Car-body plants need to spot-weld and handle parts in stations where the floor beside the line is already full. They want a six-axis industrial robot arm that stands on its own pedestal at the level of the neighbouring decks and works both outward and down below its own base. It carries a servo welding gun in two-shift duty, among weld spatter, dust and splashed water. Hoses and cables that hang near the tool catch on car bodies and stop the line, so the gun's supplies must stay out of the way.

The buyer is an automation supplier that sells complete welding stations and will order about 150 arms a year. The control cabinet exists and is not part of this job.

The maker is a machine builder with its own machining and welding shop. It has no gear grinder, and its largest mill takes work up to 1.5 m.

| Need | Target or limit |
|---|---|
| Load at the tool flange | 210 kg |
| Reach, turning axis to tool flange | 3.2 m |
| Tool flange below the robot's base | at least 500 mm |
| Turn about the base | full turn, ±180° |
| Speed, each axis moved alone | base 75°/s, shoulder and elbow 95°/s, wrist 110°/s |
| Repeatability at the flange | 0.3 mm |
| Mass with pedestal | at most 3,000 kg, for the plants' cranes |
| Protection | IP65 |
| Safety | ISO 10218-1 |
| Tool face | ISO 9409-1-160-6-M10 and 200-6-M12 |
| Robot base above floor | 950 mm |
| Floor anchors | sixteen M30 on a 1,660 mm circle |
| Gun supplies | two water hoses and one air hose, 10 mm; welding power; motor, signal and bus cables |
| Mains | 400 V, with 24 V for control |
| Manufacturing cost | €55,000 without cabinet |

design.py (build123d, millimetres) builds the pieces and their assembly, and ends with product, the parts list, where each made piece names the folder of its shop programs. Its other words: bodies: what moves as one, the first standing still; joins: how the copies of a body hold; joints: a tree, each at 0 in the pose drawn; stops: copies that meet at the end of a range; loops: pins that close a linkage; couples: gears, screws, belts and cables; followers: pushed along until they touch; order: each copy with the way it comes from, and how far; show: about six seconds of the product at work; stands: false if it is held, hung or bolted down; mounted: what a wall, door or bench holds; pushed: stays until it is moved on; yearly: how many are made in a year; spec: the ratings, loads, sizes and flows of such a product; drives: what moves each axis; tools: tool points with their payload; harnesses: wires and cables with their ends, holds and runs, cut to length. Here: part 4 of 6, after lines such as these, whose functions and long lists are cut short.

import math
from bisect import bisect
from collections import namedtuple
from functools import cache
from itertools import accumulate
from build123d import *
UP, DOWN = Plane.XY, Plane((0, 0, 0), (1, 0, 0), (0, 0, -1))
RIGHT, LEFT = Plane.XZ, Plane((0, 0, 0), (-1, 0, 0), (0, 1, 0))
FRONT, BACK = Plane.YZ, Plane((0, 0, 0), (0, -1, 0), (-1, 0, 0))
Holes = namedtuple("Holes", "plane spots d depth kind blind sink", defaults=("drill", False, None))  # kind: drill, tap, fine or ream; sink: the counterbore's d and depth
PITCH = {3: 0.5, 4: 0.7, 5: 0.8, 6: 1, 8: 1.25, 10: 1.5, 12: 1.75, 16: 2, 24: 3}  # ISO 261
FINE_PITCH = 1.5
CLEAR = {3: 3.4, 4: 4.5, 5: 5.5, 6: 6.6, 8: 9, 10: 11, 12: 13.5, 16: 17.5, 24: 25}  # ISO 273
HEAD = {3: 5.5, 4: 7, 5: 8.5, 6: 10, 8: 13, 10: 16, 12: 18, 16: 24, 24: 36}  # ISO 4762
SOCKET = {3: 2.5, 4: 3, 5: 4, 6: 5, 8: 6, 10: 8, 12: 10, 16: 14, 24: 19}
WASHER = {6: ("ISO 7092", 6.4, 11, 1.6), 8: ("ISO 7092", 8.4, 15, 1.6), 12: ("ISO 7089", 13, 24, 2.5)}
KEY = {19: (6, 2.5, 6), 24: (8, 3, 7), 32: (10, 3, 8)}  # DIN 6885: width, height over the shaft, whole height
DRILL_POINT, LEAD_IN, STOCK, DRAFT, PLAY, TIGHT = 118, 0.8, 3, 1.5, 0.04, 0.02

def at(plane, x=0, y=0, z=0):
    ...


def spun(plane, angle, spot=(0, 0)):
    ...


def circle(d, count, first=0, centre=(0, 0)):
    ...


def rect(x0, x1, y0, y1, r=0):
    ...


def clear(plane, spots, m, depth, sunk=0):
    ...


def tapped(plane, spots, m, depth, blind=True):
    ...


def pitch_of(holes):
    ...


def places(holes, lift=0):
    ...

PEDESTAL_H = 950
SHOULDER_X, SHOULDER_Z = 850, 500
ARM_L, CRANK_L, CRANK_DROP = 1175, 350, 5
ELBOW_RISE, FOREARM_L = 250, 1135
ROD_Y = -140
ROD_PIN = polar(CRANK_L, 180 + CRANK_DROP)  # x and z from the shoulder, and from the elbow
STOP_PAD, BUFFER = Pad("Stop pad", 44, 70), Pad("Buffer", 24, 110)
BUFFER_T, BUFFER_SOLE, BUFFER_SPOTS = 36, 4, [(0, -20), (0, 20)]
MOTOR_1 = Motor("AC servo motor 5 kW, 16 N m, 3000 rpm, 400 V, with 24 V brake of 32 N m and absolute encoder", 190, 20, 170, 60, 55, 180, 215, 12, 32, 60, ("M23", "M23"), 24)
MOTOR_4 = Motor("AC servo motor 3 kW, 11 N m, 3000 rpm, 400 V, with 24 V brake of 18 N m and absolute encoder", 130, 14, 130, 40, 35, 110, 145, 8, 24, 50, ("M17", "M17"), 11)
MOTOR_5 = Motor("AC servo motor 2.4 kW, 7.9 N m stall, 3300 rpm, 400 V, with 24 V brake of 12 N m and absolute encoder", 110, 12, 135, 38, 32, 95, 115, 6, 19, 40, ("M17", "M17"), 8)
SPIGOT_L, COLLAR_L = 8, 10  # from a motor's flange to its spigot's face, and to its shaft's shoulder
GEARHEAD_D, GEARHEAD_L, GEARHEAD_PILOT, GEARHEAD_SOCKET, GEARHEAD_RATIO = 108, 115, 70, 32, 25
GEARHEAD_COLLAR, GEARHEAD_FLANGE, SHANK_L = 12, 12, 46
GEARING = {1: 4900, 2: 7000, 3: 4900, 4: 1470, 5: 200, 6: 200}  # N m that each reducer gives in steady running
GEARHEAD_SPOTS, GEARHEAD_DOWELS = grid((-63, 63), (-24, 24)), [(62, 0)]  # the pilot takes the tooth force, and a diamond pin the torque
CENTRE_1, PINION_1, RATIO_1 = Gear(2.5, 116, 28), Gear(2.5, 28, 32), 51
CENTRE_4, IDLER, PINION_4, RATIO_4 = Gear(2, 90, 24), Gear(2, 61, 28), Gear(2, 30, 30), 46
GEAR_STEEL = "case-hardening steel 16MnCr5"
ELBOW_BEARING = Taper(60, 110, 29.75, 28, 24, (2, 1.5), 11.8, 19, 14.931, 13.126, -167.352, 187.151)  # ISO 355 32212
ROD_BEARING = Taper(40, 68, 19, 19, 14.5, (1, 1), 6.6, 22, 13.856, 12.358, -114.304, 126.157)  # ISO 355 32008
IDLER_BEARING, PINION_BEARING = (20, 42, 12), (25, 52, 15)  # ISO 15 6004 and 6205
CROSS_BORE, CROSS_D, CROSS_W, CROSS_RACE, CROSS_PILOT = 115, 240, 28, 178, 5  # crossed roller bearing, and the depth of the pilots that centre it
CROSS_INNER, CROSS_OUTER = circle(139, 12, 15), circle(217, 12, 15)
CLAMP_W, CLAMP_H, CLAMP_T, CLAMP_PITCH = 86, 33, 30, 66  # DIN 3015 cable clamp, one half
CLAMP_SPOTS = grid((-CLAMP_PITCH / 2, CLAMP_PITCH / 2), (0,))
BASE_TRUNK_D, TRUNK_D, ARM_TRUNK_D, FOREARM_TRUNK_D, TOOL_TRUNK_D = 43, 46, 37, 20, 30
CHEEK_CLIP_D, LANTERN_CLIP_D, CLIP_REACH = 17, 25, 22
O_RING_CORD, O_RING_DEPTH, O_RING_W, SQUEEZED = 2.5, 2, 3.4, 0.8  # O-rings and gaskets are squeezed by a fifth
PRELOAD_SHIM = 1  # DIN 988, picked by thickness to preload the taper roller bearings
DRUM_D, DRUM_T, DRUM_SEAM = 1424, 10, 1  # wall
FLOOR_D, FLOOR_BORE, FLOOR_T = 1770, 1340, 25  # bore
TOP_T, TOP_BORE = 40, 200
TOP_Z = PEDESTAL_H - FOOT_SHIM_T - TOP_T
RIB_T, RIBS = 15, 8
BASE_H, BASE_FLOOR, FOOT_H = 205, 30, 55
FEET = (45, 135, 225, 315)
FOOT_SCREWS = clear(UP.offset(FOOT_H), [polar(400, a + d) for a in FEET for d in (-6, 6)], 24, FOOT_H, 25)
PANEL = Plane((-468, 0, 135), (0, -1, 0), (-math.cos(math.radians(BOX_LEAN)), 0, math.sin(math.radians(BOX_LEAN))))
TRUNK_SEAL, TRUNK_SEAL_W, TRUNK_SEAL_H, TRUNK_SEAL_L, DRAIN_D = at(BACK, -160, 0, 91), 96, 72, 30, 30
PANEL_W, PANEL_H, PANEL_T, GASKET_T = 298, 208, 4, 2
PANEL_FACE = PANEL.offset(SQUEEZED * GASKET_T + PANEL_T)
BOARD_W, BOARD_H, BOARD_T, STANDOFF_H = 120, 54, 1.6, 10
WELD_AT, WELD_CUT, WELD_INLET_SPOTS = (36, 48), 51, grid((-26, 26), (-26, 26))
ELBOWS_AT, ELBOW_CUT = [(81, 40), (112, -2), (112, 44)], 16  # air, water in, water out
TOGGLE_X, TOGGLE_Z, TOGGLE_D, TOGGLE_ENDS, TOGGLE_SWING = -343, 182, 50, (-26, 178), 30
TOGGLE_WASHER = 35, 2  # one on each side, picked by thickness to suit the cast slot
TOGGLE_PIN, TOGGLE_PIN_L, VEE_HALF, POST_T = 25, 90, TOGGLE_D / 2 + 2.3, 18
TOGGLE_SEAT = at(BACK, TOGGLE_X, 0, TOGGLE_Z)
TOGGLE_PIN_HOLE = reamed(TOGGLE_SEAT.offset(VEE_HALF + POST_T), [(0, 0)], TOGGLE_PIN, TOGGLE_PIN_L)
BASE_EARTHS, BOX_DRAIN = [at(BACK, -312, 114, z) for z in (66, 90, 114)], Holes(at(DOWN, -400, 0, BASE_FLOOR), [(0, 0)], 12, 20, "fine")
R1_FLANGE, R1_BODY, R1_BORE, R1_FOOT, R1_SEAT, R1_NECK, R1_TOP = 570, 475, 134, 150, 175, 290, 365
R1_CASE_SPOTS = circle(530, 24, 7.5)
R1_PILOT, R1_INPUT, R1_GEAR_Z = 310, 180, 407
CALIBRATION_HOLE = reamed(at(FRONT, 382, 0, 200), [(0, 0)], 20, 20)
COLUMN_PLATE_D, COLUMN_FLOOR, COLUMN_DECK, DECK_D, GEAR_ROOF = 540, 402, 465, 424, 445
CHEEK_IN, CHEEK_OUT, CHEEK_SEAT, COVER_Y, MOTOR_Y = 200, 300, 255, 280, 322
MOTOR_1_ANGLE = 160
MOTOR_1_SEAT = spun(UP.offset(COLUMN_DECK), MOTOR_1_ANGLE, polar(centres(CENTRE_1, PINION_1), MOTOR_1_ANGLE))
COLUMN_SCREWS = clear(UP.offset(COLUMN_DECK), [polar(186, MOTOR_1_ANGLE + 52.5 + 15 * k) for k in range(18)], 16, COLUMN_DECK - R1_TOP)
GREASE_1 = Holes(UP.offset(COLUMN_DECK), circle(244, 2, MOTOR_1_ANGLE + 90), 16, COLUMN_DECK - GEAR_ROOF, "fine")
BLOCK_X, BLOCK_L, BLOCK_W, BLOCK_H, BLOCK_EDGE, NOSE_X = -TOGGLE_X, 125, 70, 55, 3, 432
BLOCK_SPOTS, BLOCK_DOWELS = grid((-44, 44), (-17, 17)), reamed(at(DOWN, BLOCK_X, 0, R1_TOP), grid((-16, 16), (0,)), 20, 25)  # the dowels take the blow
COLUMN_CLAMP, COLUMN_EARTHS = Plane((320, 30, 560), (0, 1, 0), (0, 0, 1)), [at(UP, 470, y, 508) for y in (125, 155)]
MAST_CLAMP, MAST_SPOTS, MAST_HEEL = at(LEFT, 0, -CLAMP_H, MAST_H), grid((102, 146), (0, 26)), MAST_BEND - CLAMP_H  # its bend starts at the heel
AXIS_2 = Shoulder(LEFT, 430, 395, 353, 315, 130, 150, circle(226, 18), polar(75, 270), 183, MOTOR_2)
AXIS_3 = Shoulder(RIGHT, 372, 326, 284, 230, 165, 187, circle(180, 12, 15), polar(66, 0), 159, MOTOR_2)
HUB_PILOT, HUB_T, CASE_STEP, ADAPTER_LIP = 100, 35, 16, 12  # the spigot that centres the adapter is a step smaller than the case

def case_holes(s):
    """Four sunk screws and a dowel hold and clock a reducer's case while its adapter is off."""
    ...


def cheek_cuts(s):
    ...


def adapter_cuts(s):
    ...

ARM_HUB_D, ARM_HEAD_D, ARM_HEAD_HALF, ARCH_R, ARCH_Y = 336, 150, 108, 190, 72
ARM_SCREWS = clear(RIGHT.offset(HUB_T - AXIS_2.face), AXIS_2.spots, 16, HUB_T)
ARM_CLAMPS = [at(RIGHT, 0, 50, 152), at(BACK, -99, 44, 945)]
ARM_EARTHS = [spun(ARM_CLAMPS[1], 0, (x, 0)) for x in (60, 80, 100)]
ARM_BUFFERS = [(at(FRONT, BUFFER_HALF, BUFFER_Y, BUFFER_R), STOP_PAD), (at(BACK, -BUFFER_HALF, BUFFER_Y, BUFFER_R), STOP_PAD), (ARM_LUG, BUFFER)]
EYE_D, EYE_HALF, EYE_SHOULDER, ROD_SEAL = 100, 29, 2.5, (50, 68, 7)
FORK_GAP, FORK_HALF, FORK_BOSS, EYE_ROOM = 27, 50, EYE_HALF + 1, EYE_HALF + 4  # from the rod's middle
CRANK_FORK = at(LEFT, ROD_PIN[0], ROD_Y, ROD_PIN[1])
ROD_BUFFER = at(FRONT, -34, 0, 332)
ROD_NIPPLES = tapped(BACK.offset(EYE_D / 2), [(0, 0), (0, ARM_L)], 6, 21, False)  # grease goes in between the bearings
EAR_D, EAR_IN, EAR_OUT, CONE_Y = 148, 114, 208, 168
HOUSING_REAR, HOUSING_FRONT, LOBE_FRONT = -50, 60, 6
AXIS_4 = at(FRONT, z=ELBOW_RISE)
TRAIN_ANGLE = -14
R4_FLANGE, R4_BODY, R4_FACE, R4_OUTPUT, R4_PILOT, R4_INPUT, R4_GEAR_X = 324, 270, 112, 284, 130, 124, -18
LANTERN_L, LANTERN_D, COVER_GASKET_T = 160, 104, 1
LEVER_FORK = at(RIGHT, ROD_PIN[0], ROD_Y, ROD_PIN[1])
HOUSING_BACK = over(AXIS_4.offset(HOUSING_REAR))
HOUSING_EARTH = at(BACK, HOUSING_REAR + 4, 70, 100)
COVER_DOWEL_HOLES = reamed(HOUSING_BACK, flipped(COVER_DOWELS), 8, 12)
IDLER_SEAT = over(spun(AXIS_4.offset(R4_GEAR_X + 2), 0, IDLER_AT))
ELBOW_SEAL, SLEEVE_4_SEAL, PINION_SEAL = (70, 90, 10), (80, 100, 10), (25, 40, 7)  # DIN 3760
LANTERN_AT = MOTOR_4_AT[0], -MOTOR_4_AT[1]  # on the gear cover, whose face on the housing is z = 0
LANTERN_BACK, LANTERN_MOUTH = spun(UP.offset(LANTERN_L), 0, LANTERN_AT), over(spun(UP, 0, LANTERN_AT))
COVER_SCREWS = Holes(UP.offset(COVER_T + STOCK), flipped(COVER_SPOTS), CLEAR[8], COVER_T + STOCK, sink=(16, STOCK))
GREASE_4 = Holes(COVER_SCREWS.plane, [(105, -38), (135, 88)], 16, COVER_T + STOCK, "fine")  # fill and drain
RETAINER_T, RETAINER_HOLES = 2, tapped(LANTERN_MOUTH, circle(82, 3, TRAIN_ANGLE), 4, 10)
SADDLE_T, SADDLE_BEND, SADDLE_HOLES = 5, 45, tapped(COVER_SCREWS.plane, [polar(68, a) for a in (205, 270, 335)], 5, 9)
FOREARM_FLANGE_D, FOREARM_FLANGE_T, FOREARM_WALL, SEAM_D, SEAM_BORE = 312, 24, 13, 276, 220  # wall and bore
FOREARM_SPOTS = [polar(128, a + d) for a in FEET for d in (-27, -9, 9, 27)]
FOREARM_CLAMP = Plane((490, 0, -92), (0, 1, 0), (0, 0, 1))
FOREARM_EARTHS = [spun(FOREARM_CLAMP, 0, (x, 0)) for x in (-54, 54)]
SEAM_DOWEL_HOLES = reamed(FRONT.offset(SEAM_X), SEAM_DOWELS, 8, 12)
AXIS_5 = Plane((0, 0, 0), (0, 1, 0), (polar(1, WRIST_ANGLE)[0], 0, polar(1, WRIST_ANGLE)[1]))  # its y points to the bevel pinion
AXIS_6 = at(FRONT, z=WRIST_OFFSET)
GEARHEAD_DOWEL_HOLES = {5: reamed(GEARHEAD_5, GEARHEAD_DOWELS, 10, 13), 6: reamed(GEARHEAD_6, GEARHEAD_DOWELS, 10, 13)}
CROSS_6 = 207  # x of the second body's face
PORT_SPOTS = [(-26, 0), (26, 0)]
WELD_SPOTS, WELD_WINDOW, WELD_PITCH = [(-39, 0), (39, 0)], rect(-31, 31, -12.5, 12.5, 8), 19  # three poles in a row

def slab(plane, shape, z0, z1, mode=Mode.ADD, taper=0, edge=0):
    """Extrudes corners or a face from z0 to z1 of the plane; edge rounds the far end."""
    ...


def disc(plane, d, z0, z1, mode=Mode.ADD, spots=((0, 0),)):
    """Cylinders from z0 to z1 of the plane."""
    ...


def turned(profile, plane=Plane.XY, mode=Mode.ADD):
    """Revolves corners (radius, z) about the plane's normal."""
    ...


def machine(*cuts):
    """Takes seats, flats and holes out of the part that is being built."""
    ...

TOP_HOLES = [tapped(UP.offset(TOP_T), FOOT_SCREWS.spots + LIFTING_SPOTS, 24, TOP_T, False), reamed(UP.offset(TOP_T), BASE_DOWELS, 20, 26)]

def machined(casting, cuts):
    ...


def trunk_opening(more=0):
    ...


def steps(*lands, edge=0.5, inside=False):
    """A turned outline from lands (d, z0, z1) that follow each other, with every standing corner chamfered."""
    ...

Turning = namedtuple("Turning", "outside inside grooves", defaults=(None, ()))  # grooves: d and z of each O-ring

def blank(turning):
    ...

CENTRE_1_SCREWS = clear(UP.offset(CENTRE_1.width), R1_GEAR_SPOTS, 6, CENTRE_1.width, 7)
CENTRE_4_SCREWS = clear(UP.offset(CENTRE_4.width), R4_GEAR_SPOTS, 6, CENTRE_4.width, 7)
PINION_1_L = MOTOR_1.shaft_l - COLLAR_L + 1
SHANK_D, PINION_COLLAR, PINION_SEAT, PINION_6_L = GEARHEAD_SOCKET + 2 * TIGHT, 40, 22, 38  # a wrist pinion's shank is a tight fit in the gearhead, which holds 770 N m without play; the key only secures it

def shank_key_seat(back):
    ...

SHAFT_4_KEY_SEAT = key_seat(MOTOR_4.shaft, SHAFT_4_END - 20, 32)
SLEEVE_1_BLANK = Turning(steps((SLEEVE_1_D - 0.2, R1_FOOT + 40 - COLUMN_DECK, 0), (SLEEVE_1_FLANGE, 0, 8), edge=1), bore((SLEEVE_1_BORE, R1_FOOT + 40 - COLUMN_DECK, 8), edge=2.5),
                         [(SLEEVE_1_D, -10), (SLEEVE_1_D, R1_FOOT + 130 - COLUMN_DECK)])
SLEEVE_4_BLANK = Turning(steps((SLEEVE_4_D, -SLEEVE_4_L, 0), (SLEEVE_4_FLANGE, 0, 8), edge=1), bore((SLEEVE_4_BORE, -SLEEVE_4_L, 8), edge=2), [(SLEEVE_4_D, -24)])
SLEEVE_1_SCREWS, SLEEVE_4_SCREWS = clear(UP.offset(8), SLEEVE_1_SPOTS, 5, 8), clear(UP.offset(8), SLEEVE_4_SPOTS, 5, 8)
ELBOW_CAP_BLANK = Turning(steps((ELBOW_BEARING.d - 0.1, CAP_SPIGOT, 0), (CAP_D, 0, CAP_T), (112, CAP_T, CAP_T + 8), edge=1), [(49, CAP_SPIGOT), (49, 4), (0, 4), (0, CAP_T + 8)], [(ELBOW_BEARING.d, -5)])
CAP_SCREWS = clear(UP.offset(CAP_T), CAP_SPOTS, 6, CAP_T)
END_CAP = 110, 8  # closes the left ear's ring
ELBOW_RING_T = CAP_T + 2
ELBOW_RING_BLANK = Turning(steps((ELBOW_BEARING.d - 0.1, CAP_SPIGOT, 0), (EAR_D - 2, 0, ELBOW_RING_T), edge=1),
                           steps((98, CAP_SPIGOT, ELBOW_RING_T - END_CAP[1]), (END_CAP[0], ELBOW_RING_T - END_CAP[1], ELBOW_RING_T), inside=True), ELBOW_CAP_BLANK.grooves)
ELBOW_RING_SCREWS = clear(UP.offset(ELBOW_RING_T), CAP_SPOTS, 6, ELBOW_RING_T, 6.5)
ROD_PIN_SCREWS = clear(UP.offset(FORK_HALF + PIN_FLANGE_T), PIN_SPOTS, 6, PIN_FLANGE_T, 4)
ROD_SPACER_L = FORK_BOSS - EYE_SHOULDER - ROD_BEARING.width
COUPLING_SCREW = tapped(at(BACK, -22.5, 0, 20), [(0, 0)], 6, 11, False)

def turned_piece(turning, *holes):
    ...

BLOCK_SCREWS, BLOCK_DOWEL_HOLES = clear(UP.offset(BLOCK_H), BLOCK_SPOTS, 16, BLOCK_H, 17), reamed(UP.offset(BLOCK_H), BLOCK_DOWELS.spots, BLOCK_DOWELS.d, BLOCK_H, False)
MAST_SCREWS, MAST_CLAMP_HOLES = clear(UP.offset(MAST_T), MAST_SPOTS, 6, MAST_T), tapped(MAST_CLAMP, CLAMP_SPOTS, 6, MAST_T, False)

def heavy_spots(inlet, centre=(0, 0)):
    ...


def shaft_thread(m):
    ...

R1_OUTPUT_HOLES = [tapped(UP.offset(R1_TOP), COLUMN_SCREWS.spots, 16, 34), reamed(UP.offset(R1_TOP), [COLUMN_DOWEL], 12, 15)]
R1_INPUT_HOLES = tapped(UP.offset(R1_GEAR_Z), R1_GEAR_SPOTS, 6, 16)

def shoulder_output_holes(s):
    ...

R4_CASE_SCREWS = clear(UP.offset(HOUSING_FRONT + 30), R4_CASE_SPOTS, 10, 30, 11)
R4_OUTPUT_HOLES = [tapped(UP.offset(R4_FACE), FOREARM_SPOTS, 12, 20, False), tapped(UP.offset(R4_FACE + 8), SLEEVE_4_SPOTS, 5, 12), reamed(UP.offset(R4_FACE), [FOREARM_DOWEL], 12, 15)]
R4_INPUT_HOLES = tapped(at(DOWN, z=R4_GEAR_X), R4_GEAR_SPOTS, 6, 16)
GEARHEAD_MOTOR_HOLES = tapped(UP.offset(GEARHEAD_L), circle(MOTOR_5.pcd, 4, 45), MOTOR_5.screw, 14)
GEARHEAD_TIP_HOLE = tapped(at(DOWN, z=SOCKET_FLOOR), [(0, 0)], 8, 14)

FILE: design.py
@cache
def make_bearing_ring(size, outer, race=None, holes=(), sunk=0):
    d, od, w = size
    r, roller = (race or (d + od) / 2) / 2, w / 4
    with BuildPart() as ring:
        if outer:
            turned([(r + 0.3, 0), (od / 2, 0, 0.8), (od / 2, w, 0.8), (r + 0.3, w), (r + 0.3, w / 2 + roller), (r + roller + 0.3, w / 2), (r + 0.3, w / 2 - roller)])
        else:
            turned([(d / 2, 0, 0.8), (r - 0.3, 0), (r - 0.3, w / 2 - roller - 0.5), (r + roller + 0.2, w / 2), (r - 0.3, w / 2 + roller + 0.5), (r - 0.3, w), (d / 2, w, 0.8)])
        if holes:
            machine(clear(UP.offset(w), holes, 8, w, sunk))
    return ring.part


def make_cross_ring(outer):
    return make_bearing_ring((CROSS_BORE, CROSS_D, CROSS_W), outer, CROSS_RACE, tuple(CROSS_OUTER if outer else CROSS_INNER), 9 * outer)


@cache
def make_lip_seal(size):
    d, od, w = size
    with BuildPart() as seal:
        turned([(d / 2 + 1, 0), (od / 2, 0), (od / 2, w), (od / 2 - 2, w), (od / 2 - 2, 2), (d / 2 + 2.5, 2), (d / 2 + 2, w - 2), (d / 2, w - 3)])
    return seal.part


@cache
def make_o_ring(d):
    with BuildPart() as ring:
        Torus(d / 2 - O_RING_DEPTH + O_RING_CORD / 2, O_RING_CORD / 2)
    return ring.part


@cache
def make_screw(m, length):
    with BuildPart() as screw:
        turned([(0, -length), (m / 2 - 0.6, -length), (m / 2, 0.6 - length), (m / 2, 0), (HEAD[m] / 2, 0), (HEAD[m] / 2, 0.9 * m), (0.44 * HEAD[m], m), (0, m)])
        slab(UP, circle(SOCKET[m] / math.cos(math.pi / 6), 6), 0.45 * m, m, Mode.SUBTRACT)
    return screw.part


def make_buffer_screw():
    with BuildPart() as screw:
        turned([(0, -16), (2.4, -16), (3, -15.4), (3, 0), (5.25, 0), (5.25, 3.3, 2.8), (0, 3.3)])
        slab(UP, circle(4.6, 6), 1, 3.3, Mode.SUBTRACT)
    return screw.part


@cache
def make_stepped(*lands, hole=0, socket=0):
    """Dowels, washers, plugs and the like."""
    with BuildPart() as piece:
        turned([(hole / 2, lands[0][1]), *steps(*lands, edge=0.2), (hole / 2, lands[-1][2])])
        if socket:
            slab(UP, circle(socket / math.cos(math.pi / 6), 6), lands[-1][2] - 0.7 * socket, lands[-1][2], Mode.SUBTRACT)
    return piece.part


def make_washer(m):
    _, hole, d, thick = WASHER[m]
    return make_stepped((d, 0, thick), hole=hole)


def make_dowel(d, length):
    return turned_piece(Turning(steps((d, 0, length), edge=d / 10)))


def make_diamond_pin(d, length, shank):
    """Its shank is pressed in; its head is a sliding fit, is relieved along x, and bears on two lands only."""
    with BuildPart() as pin:
        blank(Turning(steps((d + TIGHT, 0, shank), (d - PLAY / 2, shank, length), edge=0.5)))
        for way in (1, -1):
            slab(UP, [(way * 0.36 * d, 0), (way * 0.1 * d, 0.6 * d), (way * d, 0.6 * d), (way * d, -0.6 * d), (way * 0.1 * d, -0.6 * d)], shank, length, Mode.SUBTRACT)
    return pin.part


def make_stop_pin():
    return machined(make_dowel(TOGGLE_PIN + TIGHT, TOGGLE_PIN_L), [tapped(UP.offset(TOGGLE_PIN_L), [(0, 0)], 16, 24)])


STANDOFF_HOLE = tapped(UP.offset(STANDOFF_H), [(0, 0)], 3, 6)


@cache
def make_standoff():
    with BuildPart() as standoff:
        slab(UP, circle(6.3, 6), 0, STANDOFF_H)
        disc(UP, 3, -PANEL_T, 0)
        machine(STANDOFF_HOLE)
    return standoff.part


def make_earth_nut():
    with BuildPart() as nut:
        slab(UP, circle(11.5, 6), 0, 5.2)
        disc(UP, 6, 0, 5.2, Mode.SUBTRACT)
    return nut.part


def make_key(d, seat):
    with BuildPart() as bar:
        slab(UP, seat.corners, 0, KEY[d][2])
    return bar.part


@cache
def make_clamp_half(d):
    with BuildPart() as half:
        slab(UP, rect(-CLAMP_W / 2, CLAMP_W / 2, -CLAMP_T / 2, CLAMP_T / 2, 6), 0, CLAMP_H)
        turned([(0, -16), (d / 2 + 4, -16), (d / 2, -11), (d / 2, 11), (d / 2 + 4, 16), (0, 16)], at(RIGHT, z=CLAMP_H), Mode.SUBTRACT)
        disc(UP, CLEAR[6], 0, CLAMP_H, Mode.SUBTRACT, CLAMP_SPOTS)
    return half.part


@cache
def make_end_cap(d, width):
    with BuildPart() as cap:
        r = d / 2 + 0.25  # its rubber rim is oversize
        turned([(0, width), (r, width, 1), (r, 0), (r - 2, 0), (r - 2, width - 2), (0, width - 2)])
    return cap.part


def make_p_clip(d):
    with BuildPart() as clip:
        slab(UP, rect(-7, CLIP_REACH, -7.5, 7.5, 3), 0, 2)
        disc(at(RIGHT, CLIP_REACH, 0, d / 2 + 3), d + 5.6, -7.5, 7.5)
        disc(at(RIGHT, CLIP_REACH, 0, d / 2 + 3), d, -8, 8, Mode.SUBTRACT)
        disc(UP, 6.4, 0, 2, Mode.SUBTRACT)
    return clip.part


def make_heavy_socket(inlet):
    half = inlet.cut / 2
    with BuildPart() as socket:
        slab(UP, rect(-half - 14, half + 14, -21.5, 21.5, 4), 0, 4)
        slab(UP, rect(-half - 3, half + 3, -21, 21, 5), 4, 28, edge=1.5)
        slab(UP, rect(2 - half, half - 2, -16, 16, 2), 16, 28, Mode.SUBTRACT)
        slab(UP, rect(1 - half, half - 1, -17, 17, 2), -14, 0)
        disc(UP, CLEAR[4], 0, 4, Mode.SUBTRACT, heavy_spots(inlet))
    return socket.part


def make_weld_inlet():
    with BuildPart() as inlet:
        slab(UP, rect(-32, 32, -32, 32, 6), 0, 4)
        turned([(0, -14), *steps((WELD_CUT - 1, -14, 2), (54, 2, 30)), (22, 30), (22, 12), (0, 12)])
        disc(UP, CLEAR[4], 0, 4, Mode.SUBTRACT, WELD_INLET_SPOTS)
    return inlet.part


def make_trunk_seal():
    with BuildPart() as seal:
        slab(UP, trunk_opening(2.8), 0, TRUNK_SEAL_L)
        slab(UP, trunk_opening(3), TRUNK_SEAL_L, TRUNK_SEAL_L + 4)
        disc(UP, BASE_TRUNK_D, 0, TRUNK_SEAL_L + 4, Mode.SUBTRACT)
    return seal.part


@cache
def make_elbow_fitting():
    with BuildPart() as fitting:
        turned([(0, -16), *steps((13, -16, -8), (ELBOW_CUT, -8, 0), (24, 0, 8), (17, 8, 44), (24, 44, 70)), (0, 70)])
        disc(at(RIGHT, z=57), 19, 0, 30)
        disc(UP, 8, -16, 60, Mode.SUBTRACT)
        disc(at(RIGHT, z=57), 8, 0, 30, Mode.SUBTRACT)
    return fitting.part


@cache
def make_tool_socket():
    with BuildPart() as socket:
        slab(UP, rect(-35, 35, -20, 20, 5), 0, 4)
        turned([(0, -12), *steps((23.5, -12, 2), (27, 2, 9)), (10, 9), (10, 5), (0, 5)])
        disc(UP, CLEAR[5], 0, 4, Mode.SUBTRACT, PORT_SPOTS)
    return socket.part


def make_weld_socket():
    with BuildPart() as socket:
        slab(UP, rect(-35, 35, -22, 22, 5), 0, 44)
        turned([(0, -30), *steps((56, -30, -22), (72, -22, 30), (60, 30, 42), edge=2), (22, 42), (22, 34), (0, 34)], at(LEFT, z=46))
        slab(UP, rect(-46, 46, -22, 22, 8), 0, 4)
        slab(UP, rect(-30.5, 30.5, -12, 12, 8), -16, 0)
        machine(clear(UP.offset(82), WELD_SPOTS, 5, 82, 78))
    return socket.part


# ---------------------------------------------------------------- where each copy sits, on which body, and how it gets there
# Socket screws are class 12.9 and go in with anaerobic locker, which also seals the holes that open into a grease room or the connector box
# The ground faces of reducer outputs and wrist bearings get flange sealant, and the gear rooms are filled with grease; neither is a piece

BASE_AT = Pos(0, 0, PEDESTAL_H)
SHOULDER_AT = BASE_AT * Pos(SHOULDER_X, 0, SHOULDER_Z)
ELBOW_AT = SHOULDER_AT * Pos(0, 0, ARM_L)
ROD_AT = SHOULDER_AT * Pos(ROD_PIN[0], ROD_Y, ROD_PIN[1])
AXIS_4_AT, GEAR_COVER_AT = ELBOW_AT * AXIS_4.location, ELBOW_AT * HOUSING_BACK.offset(SQUEEZED * COVER_GASKET_T).location
FOREARM_AT = ELBOW_AT * Pos(R4_FACE, 0, ELBOW_RISE)
WRIST_AT = ELBOW_AT * Pos(FOREARM_L, 0, ELBOW_RISE)
AXIS_5_AT, AXIS_6_AT = WRIST_AT * AXIS_5.location, WRIST_AT * AXIS_6.location
OUTPUT_AT = AXIS_6_AT * Pos(0, 0, CROSS_6 + CROSS_W)
PANEL_AT, PANEL_FACE_AT = BASE_AT * PANEL.offset(SQUEEZED * GASKET_T).location, BASE_AT * PANEL_FACE.location
FLIP = Rot(180, 0, 0)
SILVER, BLACK = "#c9cbcd paint", "#1e1e20 paint"

PIECES, PLACES, BODIES, JOINS = {}, {}, {"ground": []}, []


def lift(z):
    return Pos(0, 0, z)


def point(place, x=0, y=0, z=0):
    return [round(v, 3) for v in (place * Pos(x, y, z)).position]


def way(place, x=0, y=0, z=1):
    return [round(v, 6) for v in (place * Pos(x, y, z)).position - place.position]


def copies(name, body, spots, **entry):
    """Enters a piece and its copies; gives the copies' names."""
    PIECES.setdefault(name, entry)
    first = len(PLACES.setdefault(name, []))
    PLACES[name] += spots if isinstance(spots, list) else [spots]
    names = [f"{name}-{k + 1}" for k in range(first, len(PLACES[name]))]
    BODIES.setdefault(body, []).extend(names)
    return names


def made(name, body, spots, material, finish, **more):
    return copies(name, body, spots, folder=name.lower().replace(" ", "_"), material=material, finish=finish, **more)


def bought(name, body, spots, what, grams, finish="steel", material="steel", **more):
    return copies(name, body, spots, bought=what, grams=grams, finish=finish, material=material, **more)


def place_of(copy):
    name, _, number = copy.rpartition("-")
    return PLACES[name][int(number) - 1]


def put(names, travel=60, side=1, along=None):
    """A step of the assembly: the copies come along their own z, unless another way is given."""
    return {"put": names, "from": along or way(place_of(names[0]), z=side), "travel": travel}


def each(names, travel=60, side=1):
    return [put([name], travel, side) for name in names]


def group(name, steps, travel, along):
    return [{"group": name, "steps": steps}, put(["@" + name], travel, along=along)]


def joined(names, other, how):
    JOINS.extend([name, other, how] for name in names)
    return names


def threads(*holes):
    return [{"male": False, "d": h.d, "pitch": pitch_of(h), "from": point(p), "to": point(p, z=-h.depth)} for h in holes if pitch_of(h) for p in places(h)]


def stud(d, pitch, length, start=0):
    return [{"male": True, "d": d, "pitch": pitch, "from": [0, 0, -start], "to": [0, 0, -length]}]


def screws(m, length, body, frame, holes, rise=0):
    """The step that puts socket cap screws into these holes; rise: what lies between their mouths and the heads."""
    sunk = holes.sink[1] if holes.sink else 0
    spots = [frame * p for p in places(holes, rise - sunk)]
    entry = {"bought": f"ISO4762 M{m}x{length}", "finish": "blackened steel" if (m, length) > (12, 40) or body == "flange" else "zinc steel"}
    if m > 20:
        entry.update(bought=f"socket cap screw M{m} x {length}, 12.9", material="steel", grams=380, threads=stud(m, PITCH[m], length))
    return put(copies(f"Screw M{m}x{length}", body, spots, **entry), length + sunk + 2)


def singly(step, aside):
    """The screws of a step go in one by one: first from the side, as aside gives it for their place, then along their axis."""
    return [{"put": [name], "path": [[v * step["travel"] for v in step["from"]], aside(point(place_of(name)))]} for name in step["put"]]


def off_axis(place):
    """For singly: straight away from a line along x."""
    return lambda spot: [0, *(round(2 * (v - c), 1) for v, c in zip(spot[1:], point(place)[1:]))]


def dowels(d, length, body, frame, holes, host):
    names = copies(f"Dowel {d}x{length}", body, [frame * p for p in places(holes, -holes.depth)], bought=f"ISO2338 {d}x{length}")
    return put(joined(names, host, "press"), length)


def diamond_pin(d, length, body, frame, holes, host, pivot=(0, 0)):
    """It stands in the last of the holes, and clocks a piece about the pilot or dowel that centres it."""
    x, y = holes.spots[-1]
    spot = frame * places(holes, -holes.depth)[-1] * Rot(0, 0, math.degrees(math.atan2(y - pivot[1], x - pivot[0])))
    return put(joined(bought(f"Diamond pin {d}x{length}", body, spot, f"hardened diamond locating pin {d} x {length}, shank p6, head f6", round(d * d * length / 180)), host, "press"), length)


def locating_pins(d, length, body, frame, holes, host):
    """A round dowel and a diamond pin, so that the distance of their holes may scatter."""
    return [dowels(d, length, body, frame, holes._replace(spots=holes.spots[:1]), host), diamond_pin(d, length, body, frame, holes, host, holes.spots[0])]


def o_ring(d, body, place):
    size = f"{d - 2 * O_RING_DEPTH}x{O_RING_CORD}"
    return put(bought(f"O-ring {d}", body, place, f"O-ring {size}, FKM", round(d / 35), "black rubber", "rubber FKM"), 40, -1)


def with_o_rings(names, turning, body, travel):
    """A turned piece gets its O-rings on the bench, and then goes in."""
    place = place_of(names[0])
    return group(names[0].lower() + " with seals", [{"put": names}, *[o_ring(d, body, place * lift(z)) | {"travel": travel} for d, z in turning.grooves]], travel, way(place))

def grease_plugs(body, frame, holes):
    rings = bought("Sealing ring", body, [frame * p for p in places(holes)], "sealing ring DIN 7603 A, 16 x 20 x 1.5, copper", 1.5, "copper", "copper")
    plugs = bought("Grease plug", body, [frame * p for p in places(holes, 1.5)], "screw plug DIN908 M16x1.5, steel, hexagon socket 8", 22, "blackened steel", threads=stud(16, FINE_PITCH, 12))
    return [put(rings, 20), put(plugs, 20)]


def taper_plugs(body, frame, *holes):
    what = "taper screw plug DIN 906 M16x1.5, hexagon socket 8"
    return [put(bought("Taper plug", body, [frame * p for p in places(h, -1.5)], what, 11, "zinc steel", threads=stud(16, FINE_PITCH, 10)), 20) for h in holes]


def shim(d, od, body, place):
    return put(bought(f"Shim {d}", body, place, f"shim ring {d} x {od} x {PRELOAD_SHIM}, steel, DIN 988", round(d / 6)))


def key(name, size, grams, body, shaft, seat):
    return joined(bought(name, body, place_of(shaft) * seat.plane.offset(seat.floor).location, f"parallel key DIN 6885 A {size}", grams), shaft, "press")


def lip_seal(size, body, place, host, side=1):
    names = bought(f"Lip seal {size[0]}", body, place, "rotary shaft seal {} x {} x {}, type A, FKM".format(*size), round(size[0] * 0.7), "black rubber", "rubber FKM")
    return put(joined(names, host, "press"), 130, side)


def bearing(name, what, grams, outer, inner, place):
    rings = zip(("outer", "inner"), (outer, inner), grams)
    return [copy for ring, body, mass in rings for copy in bought(f"{name} {ring} ring", body, place, what, mass, "ground steel", "bearing steel 100Cr6")]


def reducer(name, what, kg, bodies, place, turn, finish=SILVER, case=(), output=(), hub=()):
    parts = zip(("case", "output", "input"), bodies, (place, place * Rot(0, 0, turn[0]), place * Rot(0, 0, turn[1])), kg, (case, output, hub))
    return [copy for part, body, spot, mass, holes in parts for copy in bought(f"{name} {part}", body, spot, what, mass * 1000, finish, threads=threads(*holes))]


MOTORS = {}


def motor(axis, name, m, body, place, turn):
    """The steps that set out a motor and give it its O-ring."""
    shares = (("stator", body, place, 0.58, ()), ("brake", body, place, 0.15, ()), ("encoder", body, place, 0.05, ()), ("rotor", f"rotor {axis}", place * Rot(0, 0, turn), 0.22, [shaft_thread(m)]))
    names = [copy for part, on, spot, share, holes in shares for copy in bought(f"{name} {part}", on, spot, m.name, round(m.kg * 1000 * share), "steel" if holes else BLACK, threads=threads(*holes))]
    MOTORS[axis] = m, place, names
    return [{"put": names}, o_ring(m.spigot, body, place * lift(-SPIGOT_L / 2))]


def motor_screws(axis, body, length):
    m, place, _ = MOTORS[axis]
    return screws(m.screw, length, body, place, clear(UP.offset(m.flange), circle(m.pcd, 4, 45), m.screw, m.flange))


CENTRE_HOLE = Holes(UP, [(0, 0)], 0, 0)
CLAMPS, CLOSING = {}, []  # the harness's holds, and the steps that close them once it is drawn in


def clamp(hold, d, body, seat, further=()):
    """The lower half of a cable clamp; further: the rest of the way out for the upper half and the screws."""
    what = f"cable clamp DIN 3015-1, size 6, bore {d}"
    halves = bought(f"Cable clamp {d}", body, [seat, seat * lift(2 * CLAMP_H) * FLIP], what, 35, "black plastic", "PP")
    CLAMPS[hold] = {"by": halves[1], "at": point(seat, z=CLAMP_H), "along": way(seat, 0, 1, 0), "after": halves[1]}
    for step in (put(halves[1:], 25, -1), screws(6, 75, body, seat, Holes(UP.offset(2 * CLAMP_H), CLAMP_SPOTS, 0, 0))):
        CLOSING.append({"put": step["put"], "path": [[v * step["travel"] for v in step["from"]], *further]})
    return [put(halves[:1], 25)]


def clip(hold, d, body, seat):
    names = bought(f"Lined clip {d}", body, seat, f"rubber-lined steel clip DIN 3016, {d} mm, band 15 wide, M6", 12, "zinc steel")
    CLAMPS[hold] = {"by": names[0], "at": point(seat, CLIP_REACH, 0, d / 2 + 3), "along": way(seat, 0, 1, 0), "after": names[0]}
    return [put(names, 20), screws(6, 12, body, seat, CENTRE_HOLE, 2)]


def buffer(body, seat, pad):
    heads = [seat * Pos(x, y, BUFFER_SOLE) for x, y in BUFFER_SPOTS]
    return [put(made(pad.name, body, seat, "TPU", "black rubber" if pad is STOP_PAD else "light grey plastic"), 20), put(copies("Buffer screw", body, heads, bought="ISO7380 M6x16"), BUFFER_T + 14)]


def washers(m, body, frame, holes):
    """Hardened washers spread the load of screw heads on aluminium."""
    standard, *size = WASHER[m]
    spots = [frame * p for p in places(holes, -holes.sink[1] if holes.sink else 0)]
    return put(bought(f"Washer {m}", body, spots, "hardened washer {} x {} x {}, 300 HV, ".format(*size) + standard, round(m ** 3 / 300, 1), "zinc steel"), 4 + (holes.sink[1] if holes.sink else 0))


def drain(body, frame, hole):
    return put(bought("Breather drain", body, [frame * p for p in places(hole)], "breather drain plug M12x1.5, IP66, with its seal", 12, "nickel", "brass", threads=stud(hole.d, FINE_PITCH, 10)), 14)


def earth_points(body, frame, planes):
    seats = [frame * plane.location for plane in planes]
    return [step for seat in seats for step in (put(bought("Earth washer", body, seat, "serrated lock washer DIN 6798 A 6.4", 0.4, "zinc steel"), 20), screws(6, 12, body, seat, CENTRE_HOLE, 0.7))]


def pedestal_steps():
    steel = dict(body="ground", material="mild steel S235", finish=BLACK)
    top, drum, flange = made("Top plate", spots=lift(TOP_Z), **steel), made("Drum", spots=lift(FLOOR_T), **steel), made("Floor flange", spots=Pos(), **steel)
    reach = math.sqrt((DRUM_D / 2 - DRUM_T) ** 2 - (RIB_T / 2) ** 2)
    ribs = made("Pedestal rib", spots=[Rot(0, 0, 360 * (k + 0.5) / RIBS) * Pos(reach, RIB_T / 2, TOP_Z) * RIGHT.location for k in range(RIBS)], **steel)
    joined(top + flange + ribs, drum[0], "weld")  # MIG fillet welds
    joined(ribs, top[0], "weld")
    return [{"put": flange}, put(drum), *group("pedestal top", [{"put": top}, put(ribs, along=[0, 0, -1])], 700, [0, 0, 1])]


TOGGLE_AT = BASE_AT * spun(TOGGLE_SEAT, TOGGLE_SWING).location  # its z lies along the pivot


def axis_1_steps():
    seat = BASE_AT * MOTOR_1_SEAT.location
    mesh = 180 + 180 / PINION_1.teeth
    pinion = seat * Rot(0, 0, mesh) * lift(-COLLAR_L) * FLIP
    gear = BASE_AT * lift(R1_GEAR_Z) * Rot(0, 0, MOTOR_1_ANGLE)
    block, deck = BASE_AT * at(DOWN, BLOCK_X, 0, R1_TOP).location, BASE_AT * lift(COLUMN_DECK)
    return [
        *locating_pins(20, 50, "ground", lift(TOP_Z), TOP_HOLES[1], "Top plate-1"),
        put(made("Foot shim", "ground", [lift(TOP_Z + TOP_T) * Rot(0, 0, a - FEET[0]) for a in FEET], "stainless steel 304", "steel")),
        *group("base", [{"put": made("Base", "ground", BASE_AT, "ductile iron", SILVER)}, drain("ground", BASE_AT, BOX_DRAIN)], 60, [0, 0, 1]),
        screws(24, 65, "ground", BASE_AT, FOOT_SCREWS),
        put(joined(bought("Calibration bush", "ground", BASE_AT * places(CALIBRATION_HOLE)[0], "headed drill bush DIN 172, 12 x 20 x 20", 45, "blackened steel"), "Base-1", "press")),
        *earth_points("ground", BASE_AT, BASE_EARTHS),
        put(made("Swinging stop", "swinging stop", TOGGLE_AT * Rot(-90, 0, 0), "structural steel S355", "zinc steel"), 150),
        put(bought("Support washer", "ground", [TOGGLE_AT * lift(z) for z in (-VEE_HALF, VEE_HALF - TOGGLE_WASHER[1])], "support washer DIN 988, {} x {} x {}".format(TOGGLE_PIN, *TOGGLE_WASHER), 7), 120, along=[0, 0, 1]),
        put(joined(bought("Stop pin", "ground", BASE_AT * places(TOGGLE_PIN_HOLE, -TOGGLE_PIN_HOLE.depth)[0], f"hardened pull dowel ISO 8735, {TOGGLE_PIN} x {TOGGLE_PIN_L}", 310), "Base-1", "press"), 180),
        *group("axis 1 reducer", [
            {"put": reducer("Axis 1 reducer", f"hollow cycloidal reducer {RATIO_1}:1, {GEARING[1]} N m, with main bearings", (72, 84, 6), ("ground", "column", "centre gear 1"), BASE_AT, (0, MOTOR_1_ANGLE), output=R1_OUTPUT_HOLES, hub=[R1_INPUT_HOLES])},
            o_ring(R1_BODY, "ground", BASE_AT * lift(R1_SEAT - 12)),
            o_ring(R1_PILOT, "column", BASE_AT * lift(R1_TOP + 6) * FLIP),
            put(made("Axis 1 centre gear", "centre gear 1", gear, GEAR_STEEL, "ground steel")),
            screws(6, 35, "centre gear 1", gear, CENTRE_1_SCREWS),
            diamond_pin(12, 30, "column", BASE_AT, R1_OUTPUT_HOLES[1], "Axis 1 reducer output-1")], 220, [0, 0, 1]),
        screws(16, 55, "ground", BASE_AT, Holes(UP.offset(BASE_H), R1_CASE_SPOTS, 0, 0)),
        *group("column", [
            {"put": made("Column", "column", BASE_AT, "ductile iron", SILVER)},
            dowels(20, 50, "column", BASE_AT, BLOCK_DOWELS, "Column-1"),
            put(made("Stop block", "column", block, "steel C45", "blackened steel")),
            screws(16, 60, "column", block, BLOCK_SCREWS)], 150, [0, 0, 1]),
        screws(16, 130, "column", BASE_AT, COLUMN_SCREWS),
        *with_o_rings(made("Axis 1 sleeve", "column", deck, "acetal (POM)", "black plastic"), SLEEVE_1_BLANK, "column", 300),
        screws(5, 16, "column", deck, SLEEVE_1_SCREWS),
        *group("motor 1", [
            *motor(1, "Axis 1 motor", MOTOR_1, "column", seat, mesh),
            put(made("Axis 1 pinion", "rotor 1", pinion, GEAR_STEEL, "ground steel")),
            put(bought("Shaft end washer 45", "rotor 1", pinion * lift(PINION_1_L), "shaft end washer 11 x 45 x 4", 45)),
            screws(10, 20, "rotor 1", pinion, CENTRE_HOLE, PINION_1_L + 4)], 520, [0, 0, 1]),
        motor_screws(1, "column", 40),
        *taper_plugs("column", BASE_AT, GREASE_1),
        *earth_points("column", BASE_AT, COLUMN_EARTHS),
        put(made("Cable mast", "column", deck, "mild steel S235", "zinc steel")),
        screws(6, 16, "column", deck, MAST_SCREWS),
        *clamp("mast", TRUNK_D, "column", deck * MAST_CLAMP.location),
        *clamp("column", TRUNK_D, "column", BASE_AT * COLUMN_CLAMP.location)]


def shoulder_steps(axis, s, body, arm, arm_screws):
    """One shoulder drive: the reducer goes into its ring from outside, then the arm or crank onto its pilot from between the cheeks."""
    side = SHOULDER_AT * s.side.location
    out, adapter = way(side), side * lift(COVER_Y)
    kg = {2: (22, 78, 1.5), 3: (19, 35, 1.5)}[axis]
    holes, (*_, rim_holes, _, plug_holes) = shoulder_output_holes(s), adapter_cuts(s)
    return [
        diamond_pin(8, 20, "column", BASE_AT, cheek_cuts(s)[-1], "Column-1") | {"travel": 70},
        *group(f"axis {axis} reducer", [
            {"put": reducer(f"Axis {axis} reducer", f"cycloidal reducer {s.ratio}:1, {GEARING[axis]} N m, with main bearings", kg, ("column", body, f"rotor {axis}"), side, (0, 0), output=holes)},
            o_ring(s.body, "column", side * lift(CHEEK_SEAT - 12)) | {"travel": 140},
            o_ring(s.body - CASE_STEP, "column", adapter * lift(SPIGOT_L / 2) * FLIP),
            diamond_pin(12, 30, body, side, holes[1], f"Axis {axis} reducer output-1")], 320, out),
        screws(8, 30, "column", side, case_holes(s)[0]),
        *arm, arm_screws,
        put(made(f"Axis {axis} adapter", "column", adapter, "ductile iron", SILVER), 160),
        screws(12, 70, "column", adapter, rim_holes),
        *grease_plugs("column", adapter, plug_holes),
        *group(f"motor {axis}", motor(axis, f"Axis {axis} motor", s.motor, "column", side * lift(MOTOR_Y), 0), 160, out),
        motor_screws(axis, "column", 35)]


def lower_arm_steps():
    fittings = [step for hold, seat, out in zip(("arm foot", "arm head"), ARM_CLAMPS, ([[0, 0, -130], [500, 0, 0]], [])) for step in clamp(hold, ARM_TRUNK_D, "lower arm", SHOULDER_AT * seat.location, out)]
    fittings += [step for seat, pad in ARM_BUFFERS for step in buffer("lower arm", SHOULDER_AT * seat.location, pad)]
    fittings += earth_points("lower arm", SHOULDER_AT, ARM_EARTHS)
    arm = [{"group": "lower arm", "steps": [{"put": made("Lower arm", "lower arm", SHOULDER_AT, "ductile iron", SILVER)}, *fittings]}, {"put": ["@lower arm"], "path": [[0, -25, 0], [500, 0, 200]]}]
    return shoulder_steps(2, AXIS_2, "lower arm", arm, screws(16, 65, "lower arm", SHOULDER_AT, ARM_SCREWS))


def crank_steps():
    crank = [{"put": made("Crank", "crank", SHOULDER_AT, "ductile iron", SILVER), "path": [[0, 25, 0], [0, 0, -300], [750, 0, 0]]}]
    return shoulder_steps(3, AXIS_3, "crank", crank, screws(16, 120, "crank", SHOULDER_AT * RIGHT.location, shoulder_output_holes(AXIS_3)[0]))


IDLER_PLACE, LANTERN_PLACE = ELBOW_AT * IDLER_SEAT.location, GEAR_COVER_AT * Pos(*LANTERN_AT)


def axis_4_steps():
    """The elbow housing is built on the bench."""
    gear = AXIS_4_AT * lift(R4_GEAR_X) * Rot(0, 0, TRAIN_ANGLE) * FLIP
    mesh = 180 - TRAIN_ANGLE + 180 / PINION_4.teeth
    shaft, seat = LANTERN_PLACE * Rot(0, 0, mesh), LANTERN_PLACE * lift(LANTERN_L) * Rot(0, 0, 180)
    coupling, sleeve = shaft * lift(LANTERN_L - COLLAR_L) * FLIP, AXIS_4_AT * lift(R4_FACE + 8)
    idler_bearings = [bearing("Idler bearing", "ball bearing 6004, 20 x 42 x 12", (33, 36), "idler", "elbow", IDLER_PLACE * lift(z)) for z in (0, IDLER.width - IDLER_BEARING[2])]
    shaft_bearing = bearing("Pinion bearing", "ball bearing 6205, 25 x 52 x 15", (60, 68), "elbow", "rotor 4", LANTERN_PLACE)
    joined([outer for outer, _ in idler_bearings], "Idler-1", "press")
    joined([inner for _, inner in idler_bearings], "Idler pin-1", "press")
    joined(shaft_bearing[:1], "Gear cover-1", "press")
    joined(shaft_bearing[1:], "Axis 4 pinion shaft-1", "press")
    return [
        {"put": made("Elbow housing", "elbow", ELBOW_AT, "aluminium A356", SILVER)},
        *earth_points("elbow", ELBOW_AT, [HOUSING_EARTH]),
        *[lip_seal(ELBOW_SEAL, "elbow", ELBOW_AT * side.offset(CONE_Y - 16).location, "Elbow housing-1") for side in (LEFT, RIGHT)],
        *group("axis 4 reducer", [
            {"put": reducer("Axis 4 reducer", f"hollow cycloidal reducer {RATIO_4}:1, {GEARING[4]} N m, with main bearings", (17, 22, 2), ("elbow", "forearm", "centre gear 4"), AXIS_4_AT, (0, TRAIN_ANGLE), output=R4_OUTPUT_HOLES, hub=[R4_INPUT_HOLES])},
            o_ring(R4_BODY, "elbow", AXIS_4_AT * lift(HOUSING_FRONT - 12)) | {"travel": 80},
            diamond_pin(12, 30, "forearm", AXIS_4_AT, R4_OUTPUT_HOLES[2], "Axis 4 reducer output-1")], 130, [1, 0, 0]),
        screws(10, 40, "elbow", AXIS_4_AT, R4_CASE_SCREWS),
        put(made("Axis 4 centre gear", "centre gear 4", gear, GEAR_STEEL, "ground steel")),
        screws(6, 30, "centre gear 4", gear, CENTRE_4_SCREWS),
        *group("idler", [{"put": made("Idler", "idler", IDLER_PLACE * Rot(0, 0, -TRAIN_ANGLE), GEAR_STEEL, "ground steel")}, put(idler_bearings[0], side=-1),
                         put(bought("Idler spacer", "elbow", IDLER_PLACE * lift(IDLER_BEARING[2]), "support washer 20 x 28 x 4, ground", 9)), put(idler_bearings[1])], 60, [-1, 0, 0]),
        put(made("Idler pin", "elbow", IDLER_PLACE, "alloy steel 42CrMo4", "steel")),
        screws(8, 50, "elbow", IDLER_PLACE, CENTRE_HOLE, IDLER.width - 5),
        *locating_pins(8, 20, "elbow", ELBOW_AT, COVER_DOWEL_HOLES, "Elbow housing-1"),
        put(made("Gear cover gasket", "elbow", ELBOW_AT * HOUSING_BACK.location, "rubber NBR", "black rubber")),
        *group("gear cover", [
            {"put": made("Gear cover", "elbow", GEAR_COVER_AT, "aluminium A356", SILVER)},
            lip_seal(SLEEVE_4_SEAL, "elbow", GEAR_COVER_AT * lift(SLEEVE_4_SEAL[2]) * FLIP, "Gear cover-1"),
            lip_seal(PINION_SEAL, "elbow", LANTERN_PLACE * lift(25) * FLIP, "Gear cover-1"),
            *group("pinion shaft", [
                {"put": made("Axis 4 pinion shaft", "rotor 4", shaft, GEAR_STEEL, "ground steel")},
                put(made("Bearing retainer", "elbow", GEAR_COVER_AT * LANTERN_MOUTH.location, "steel DC01", "steel"), 130, -1),
                put(shaft_bearing, 130)], 130, way(shaft, z=-1)),
            screws(4, 10, "elbow", GEAR_COVER_AT, RETAINER_HOLES, RETAINER_T),
            {"put": key("Coupling key", "8 x 7 x 32", 13, "rotor 4", "Axis 4 pinion shaft-1", SHAFT_4_KEY_SEAT), "path": [way(shaft, 10, 0, 0), way(shaft, 0, 0, 110)]}], 60, [-1, 0, 0]),
        screws(8, 30, "elbow", GEAR_COVER_AT, COVER_SCREWS._replace(spots=COVER_SCREWS.spots[:-3])),
        *singly(screws(8, 30, "elbow", GEAR_COVER_AT, COVER_SCREWS._replace(spots=COVER_SCREWS.spots[-3:])), off_axis(LANTERN_PLACE)),
        *with_o_rings(made("Axis 4 sleeve", "forearm", sleeve, "aluminium 6061-T6", "dark grey anodised"), SLEEVE_4_BLANK, "forearm", 220),
        screws(5, 16, "forearm", sleeve, SLEEVE_4_SCREWS),
        *group("motor 4", [
            *motor(4, "Axis 4 motor", MOTOR_4, "elbow", seat, mesh - 180),
            put(made("Coupling sleeve", "rotor 4", coupling, "steel C45", "blackened steel")),
            put(copies("Set screw", "rotor 4", coupling * COUPLING_SCREW.plane.offset(-0.5).location, bought="ISO4026 M6x10"), 20)], 120, [-1, 0, 0]),
        motor_screws(4, "elbow", 30),
        *taper_plugs("elbow", GEAR_COVER_AT, GREASE_4),
        put(made("Cable saddle", "elbow", GEAR_COVER_AT * SADDLE_HOLES.plane.location, "PA12", "grey plastic")),
        screws(5, 12, "elbow", GEAR_COVER_AT, SADDLE_HOLES, SADDLE_T)]


def elbow_steps():
    steps = [*group("elbow housing", axis_4_steps(), 200, [0, 0, 1]), put(joined(made("Elbow pin", "lower arm", ELBOW_AT * LEFT.location, "alloy steel 42CrMo4", "ground steel"), "Lower arm-1", "press"), 430),
             put(made("Elbow spacer", "lower arm", ELBOW_AT * RIGHT.offset(ARM_HEAD_HALF).location, "steel C45", "steel"), 120)]
    left, right = ELBOW_AT * LEFT.location, ELBOW_AT * RIGHT.location
    for side, name, turning, holes, length in ((left, "Elbow ring", ELBOW_RING_BLANK, ELBOW_RING_SCREWS, 20), (right, "Elbow cap", ELBOW_CAP_BLANK, CAP_SCREWS, 25)):
        rings = bearing("Elbow bearing", "taper roller bearing 32212, 60 x 110 x 29.75", (380, 770), "elbow", "lower arm", side * lift(CONE_Y + ELBOW_BEARING.width) * FLIP)
        joined(rings[1:], "Elbow pin-1", "press")
        steps += [put(rings, side=-1), shim(90, ELBOW_BEARING.d, "elbow", side * lift(CONE_Y + ELBOW_BEARING.width)),
                  *with_o_rings(made(name, "elbow", side * lift(EAR_OUT), "steel C45", SILVER), turning, "elbow", 60), screws(6, length, "elbow", side * lift(EAR_OUT), holes)]
    cap = bought("End cap", "elbow", left * lift(EAR_OUT + ELBOW_RING_T - END_CAP[1]), "rubber-coated steel end cap {} x {}".format(*END_CAP), 95, "black rubber", "rubber NBR")
    return [*steps, put(joined(cap, "Elbow ring-1", "press"))]


def link_rod_steps():
    """The pins are chilled in liquid nitrogen, so they slide through the cones and grip as they warm."""
    rod, pins = [{"put": made("Link rod", "link rod", ROD_AT, "ductile iron", SILVER)}, *buffer("link rod", ROD_AT * ROD_BUFFER.location, STOP_PAD)], []
    for body, fork in (("crank", SHOULDER_AT * CRANK_FORK.location), ("elbow", ELBOW_AT * LEVER_FORK.location)):
        pin = made("Rod pin", body, fork, "alloy steel 42CrMo4", "zinc steel")
        for side in (fork, fork * FLIP):
            rings = bearing("Rod bearing", "taper roller bearing 32008, 40 x 68 x 19", (85, 195), "link rod", body, side * lift(EYE_SHOULDER))
            joined(rings[:1], "Link rod-1", "press")
            joined(rings[1:], pin[0], "press")
            rod += [put(rings), lip_seal(ROD_SEAL, "link rod", side * lift(EYE_HALF) * FLIP, "Link rod-1", -1), put(made("Rod spacer", body, side * lift(FORK_BOSS - ROD_SPACER_L), "steel C45", "steel"), 20)]
        pins += [shim(ROD_BEARING.bore, 50, body, fork * lift(FORK_BOSS)), put(pin, 115), screws(6, 20, body, fork, ROD_PIN_SCREWS) | {"travel": 100}]
    rod.append(put(bought("Grease nipple", "link rod", [ROD_AT * p for p in places(ROD_NIPPLES)], "grease nipple DIN 71412 A, M6", 3, "zinc steel", threads=stud(6, PITCH[6], 5.5)), 20))
    return [{"group": "link rod", "steps": rod}, {"put": ["@link rod"], "path": [[-125, 0, 55], [0, 0, 450]]}, *pins]


def forearm_steps():
    seats = Holes(FRONT.offset(FOREARM_FLANGE_T), FOREARM_SPOTS, 0, 0)
    return [*group("forearm", [{"put": made("Forearm", "forearm", FOREARM_AT, "aluminium A356", SILVER)}, *clamp("forearm", FOREARM_TRUNK_D, "forearm", FOREARM_AT * FOREARM_CLAMP.location),
                               *earth_points("forearm", FOREARM_AT, FOREARM_EARTHS), *locating_pins(8, 20, "forearm", FOREARM_AT, SEAM_DOWEL_HOLES, "Forearm-1")], 60, [1, 0, 0]),
            *singly(washers(12, "forearm", FOREARM_AT, seats), off_axis(FOREARM_AT)), *singly(screws(12, 45, "forearm", FOREARM_AT, seats, WASHER[12][-1]), off_axis(FOREARM_AT))]


def gearmotor_steps(axis, body, host, seat, turn, mesh, pinion, back=0):
    """A wrist gearmotor with its pinion, which is chilled in liquid nitrogen and slides into the gearhead.
    turn: where the motor's sockets lie; mesh: where the key stands; back: z of the pinion's shoulder."""
    shaft = seat * Rot(0, 0, mesh) * lift(-GEARHEAD_COLLAR - PINION_SEAT) * FLIP
    return [
        diamond_pin(10, 24, body, WRIST_AT, GEARHEAD_DOWEL_HOLES[axis], host),
        *group(f"gearhead {axis}", [
            {"put": reducer("Gearhead", f"planetary gearbox {GEARHEAD_RATIO}:1, {GEARING[axis]} N m, size 110, 3 arcmin, sealed, taper roller output bearings for an overhung pinion, keyed hollow output {GEARHEAD_SOCKET}", (4.2, 2.2, 0.4), (body, f"pinion {axis}", f"rotor {axis}"), seat, (mesh, 0), case=[GEARHEAD_MOTOR_HOLES], output=[GEARHEAD_TIP_HOLE])},
            o_ring(GEARHEAD_PILOT, body, seat * lift(-5)),
            *group(f"keyed pinion {axis}", [{"put": joined(pinion, f"Gearhead output-{len(PLACES['Gearhead output'])}", "press")}, put(key("Pinion key", "10 x 8 x 40", 24, f"pinion {axis}", pinion[0], shank_key_seat(back)), 20)], 60, [1, 0, 0]),
            screws(8, 80, f"pinion {axis}", shaft, CENTRE_HOLE) | {"travel": 110}], 240, [-1, 0, 0]),
        screws(8, {5: 30, 6: 25}[axis], body, seat, Holes(UP.offset(GEARHEAD_FLANGE), GEARHEAD_SPOTS, 0, 0)),
        *group(f"motor {axis}", motor(axis, "Wrist motor", MOTOR_5, body, seat * lift(GEARHEAD_L) * Rot(0, 0, turn), -turn), 60, [-1, 0, 0]),
        motor_screws(axis, body, 25)]
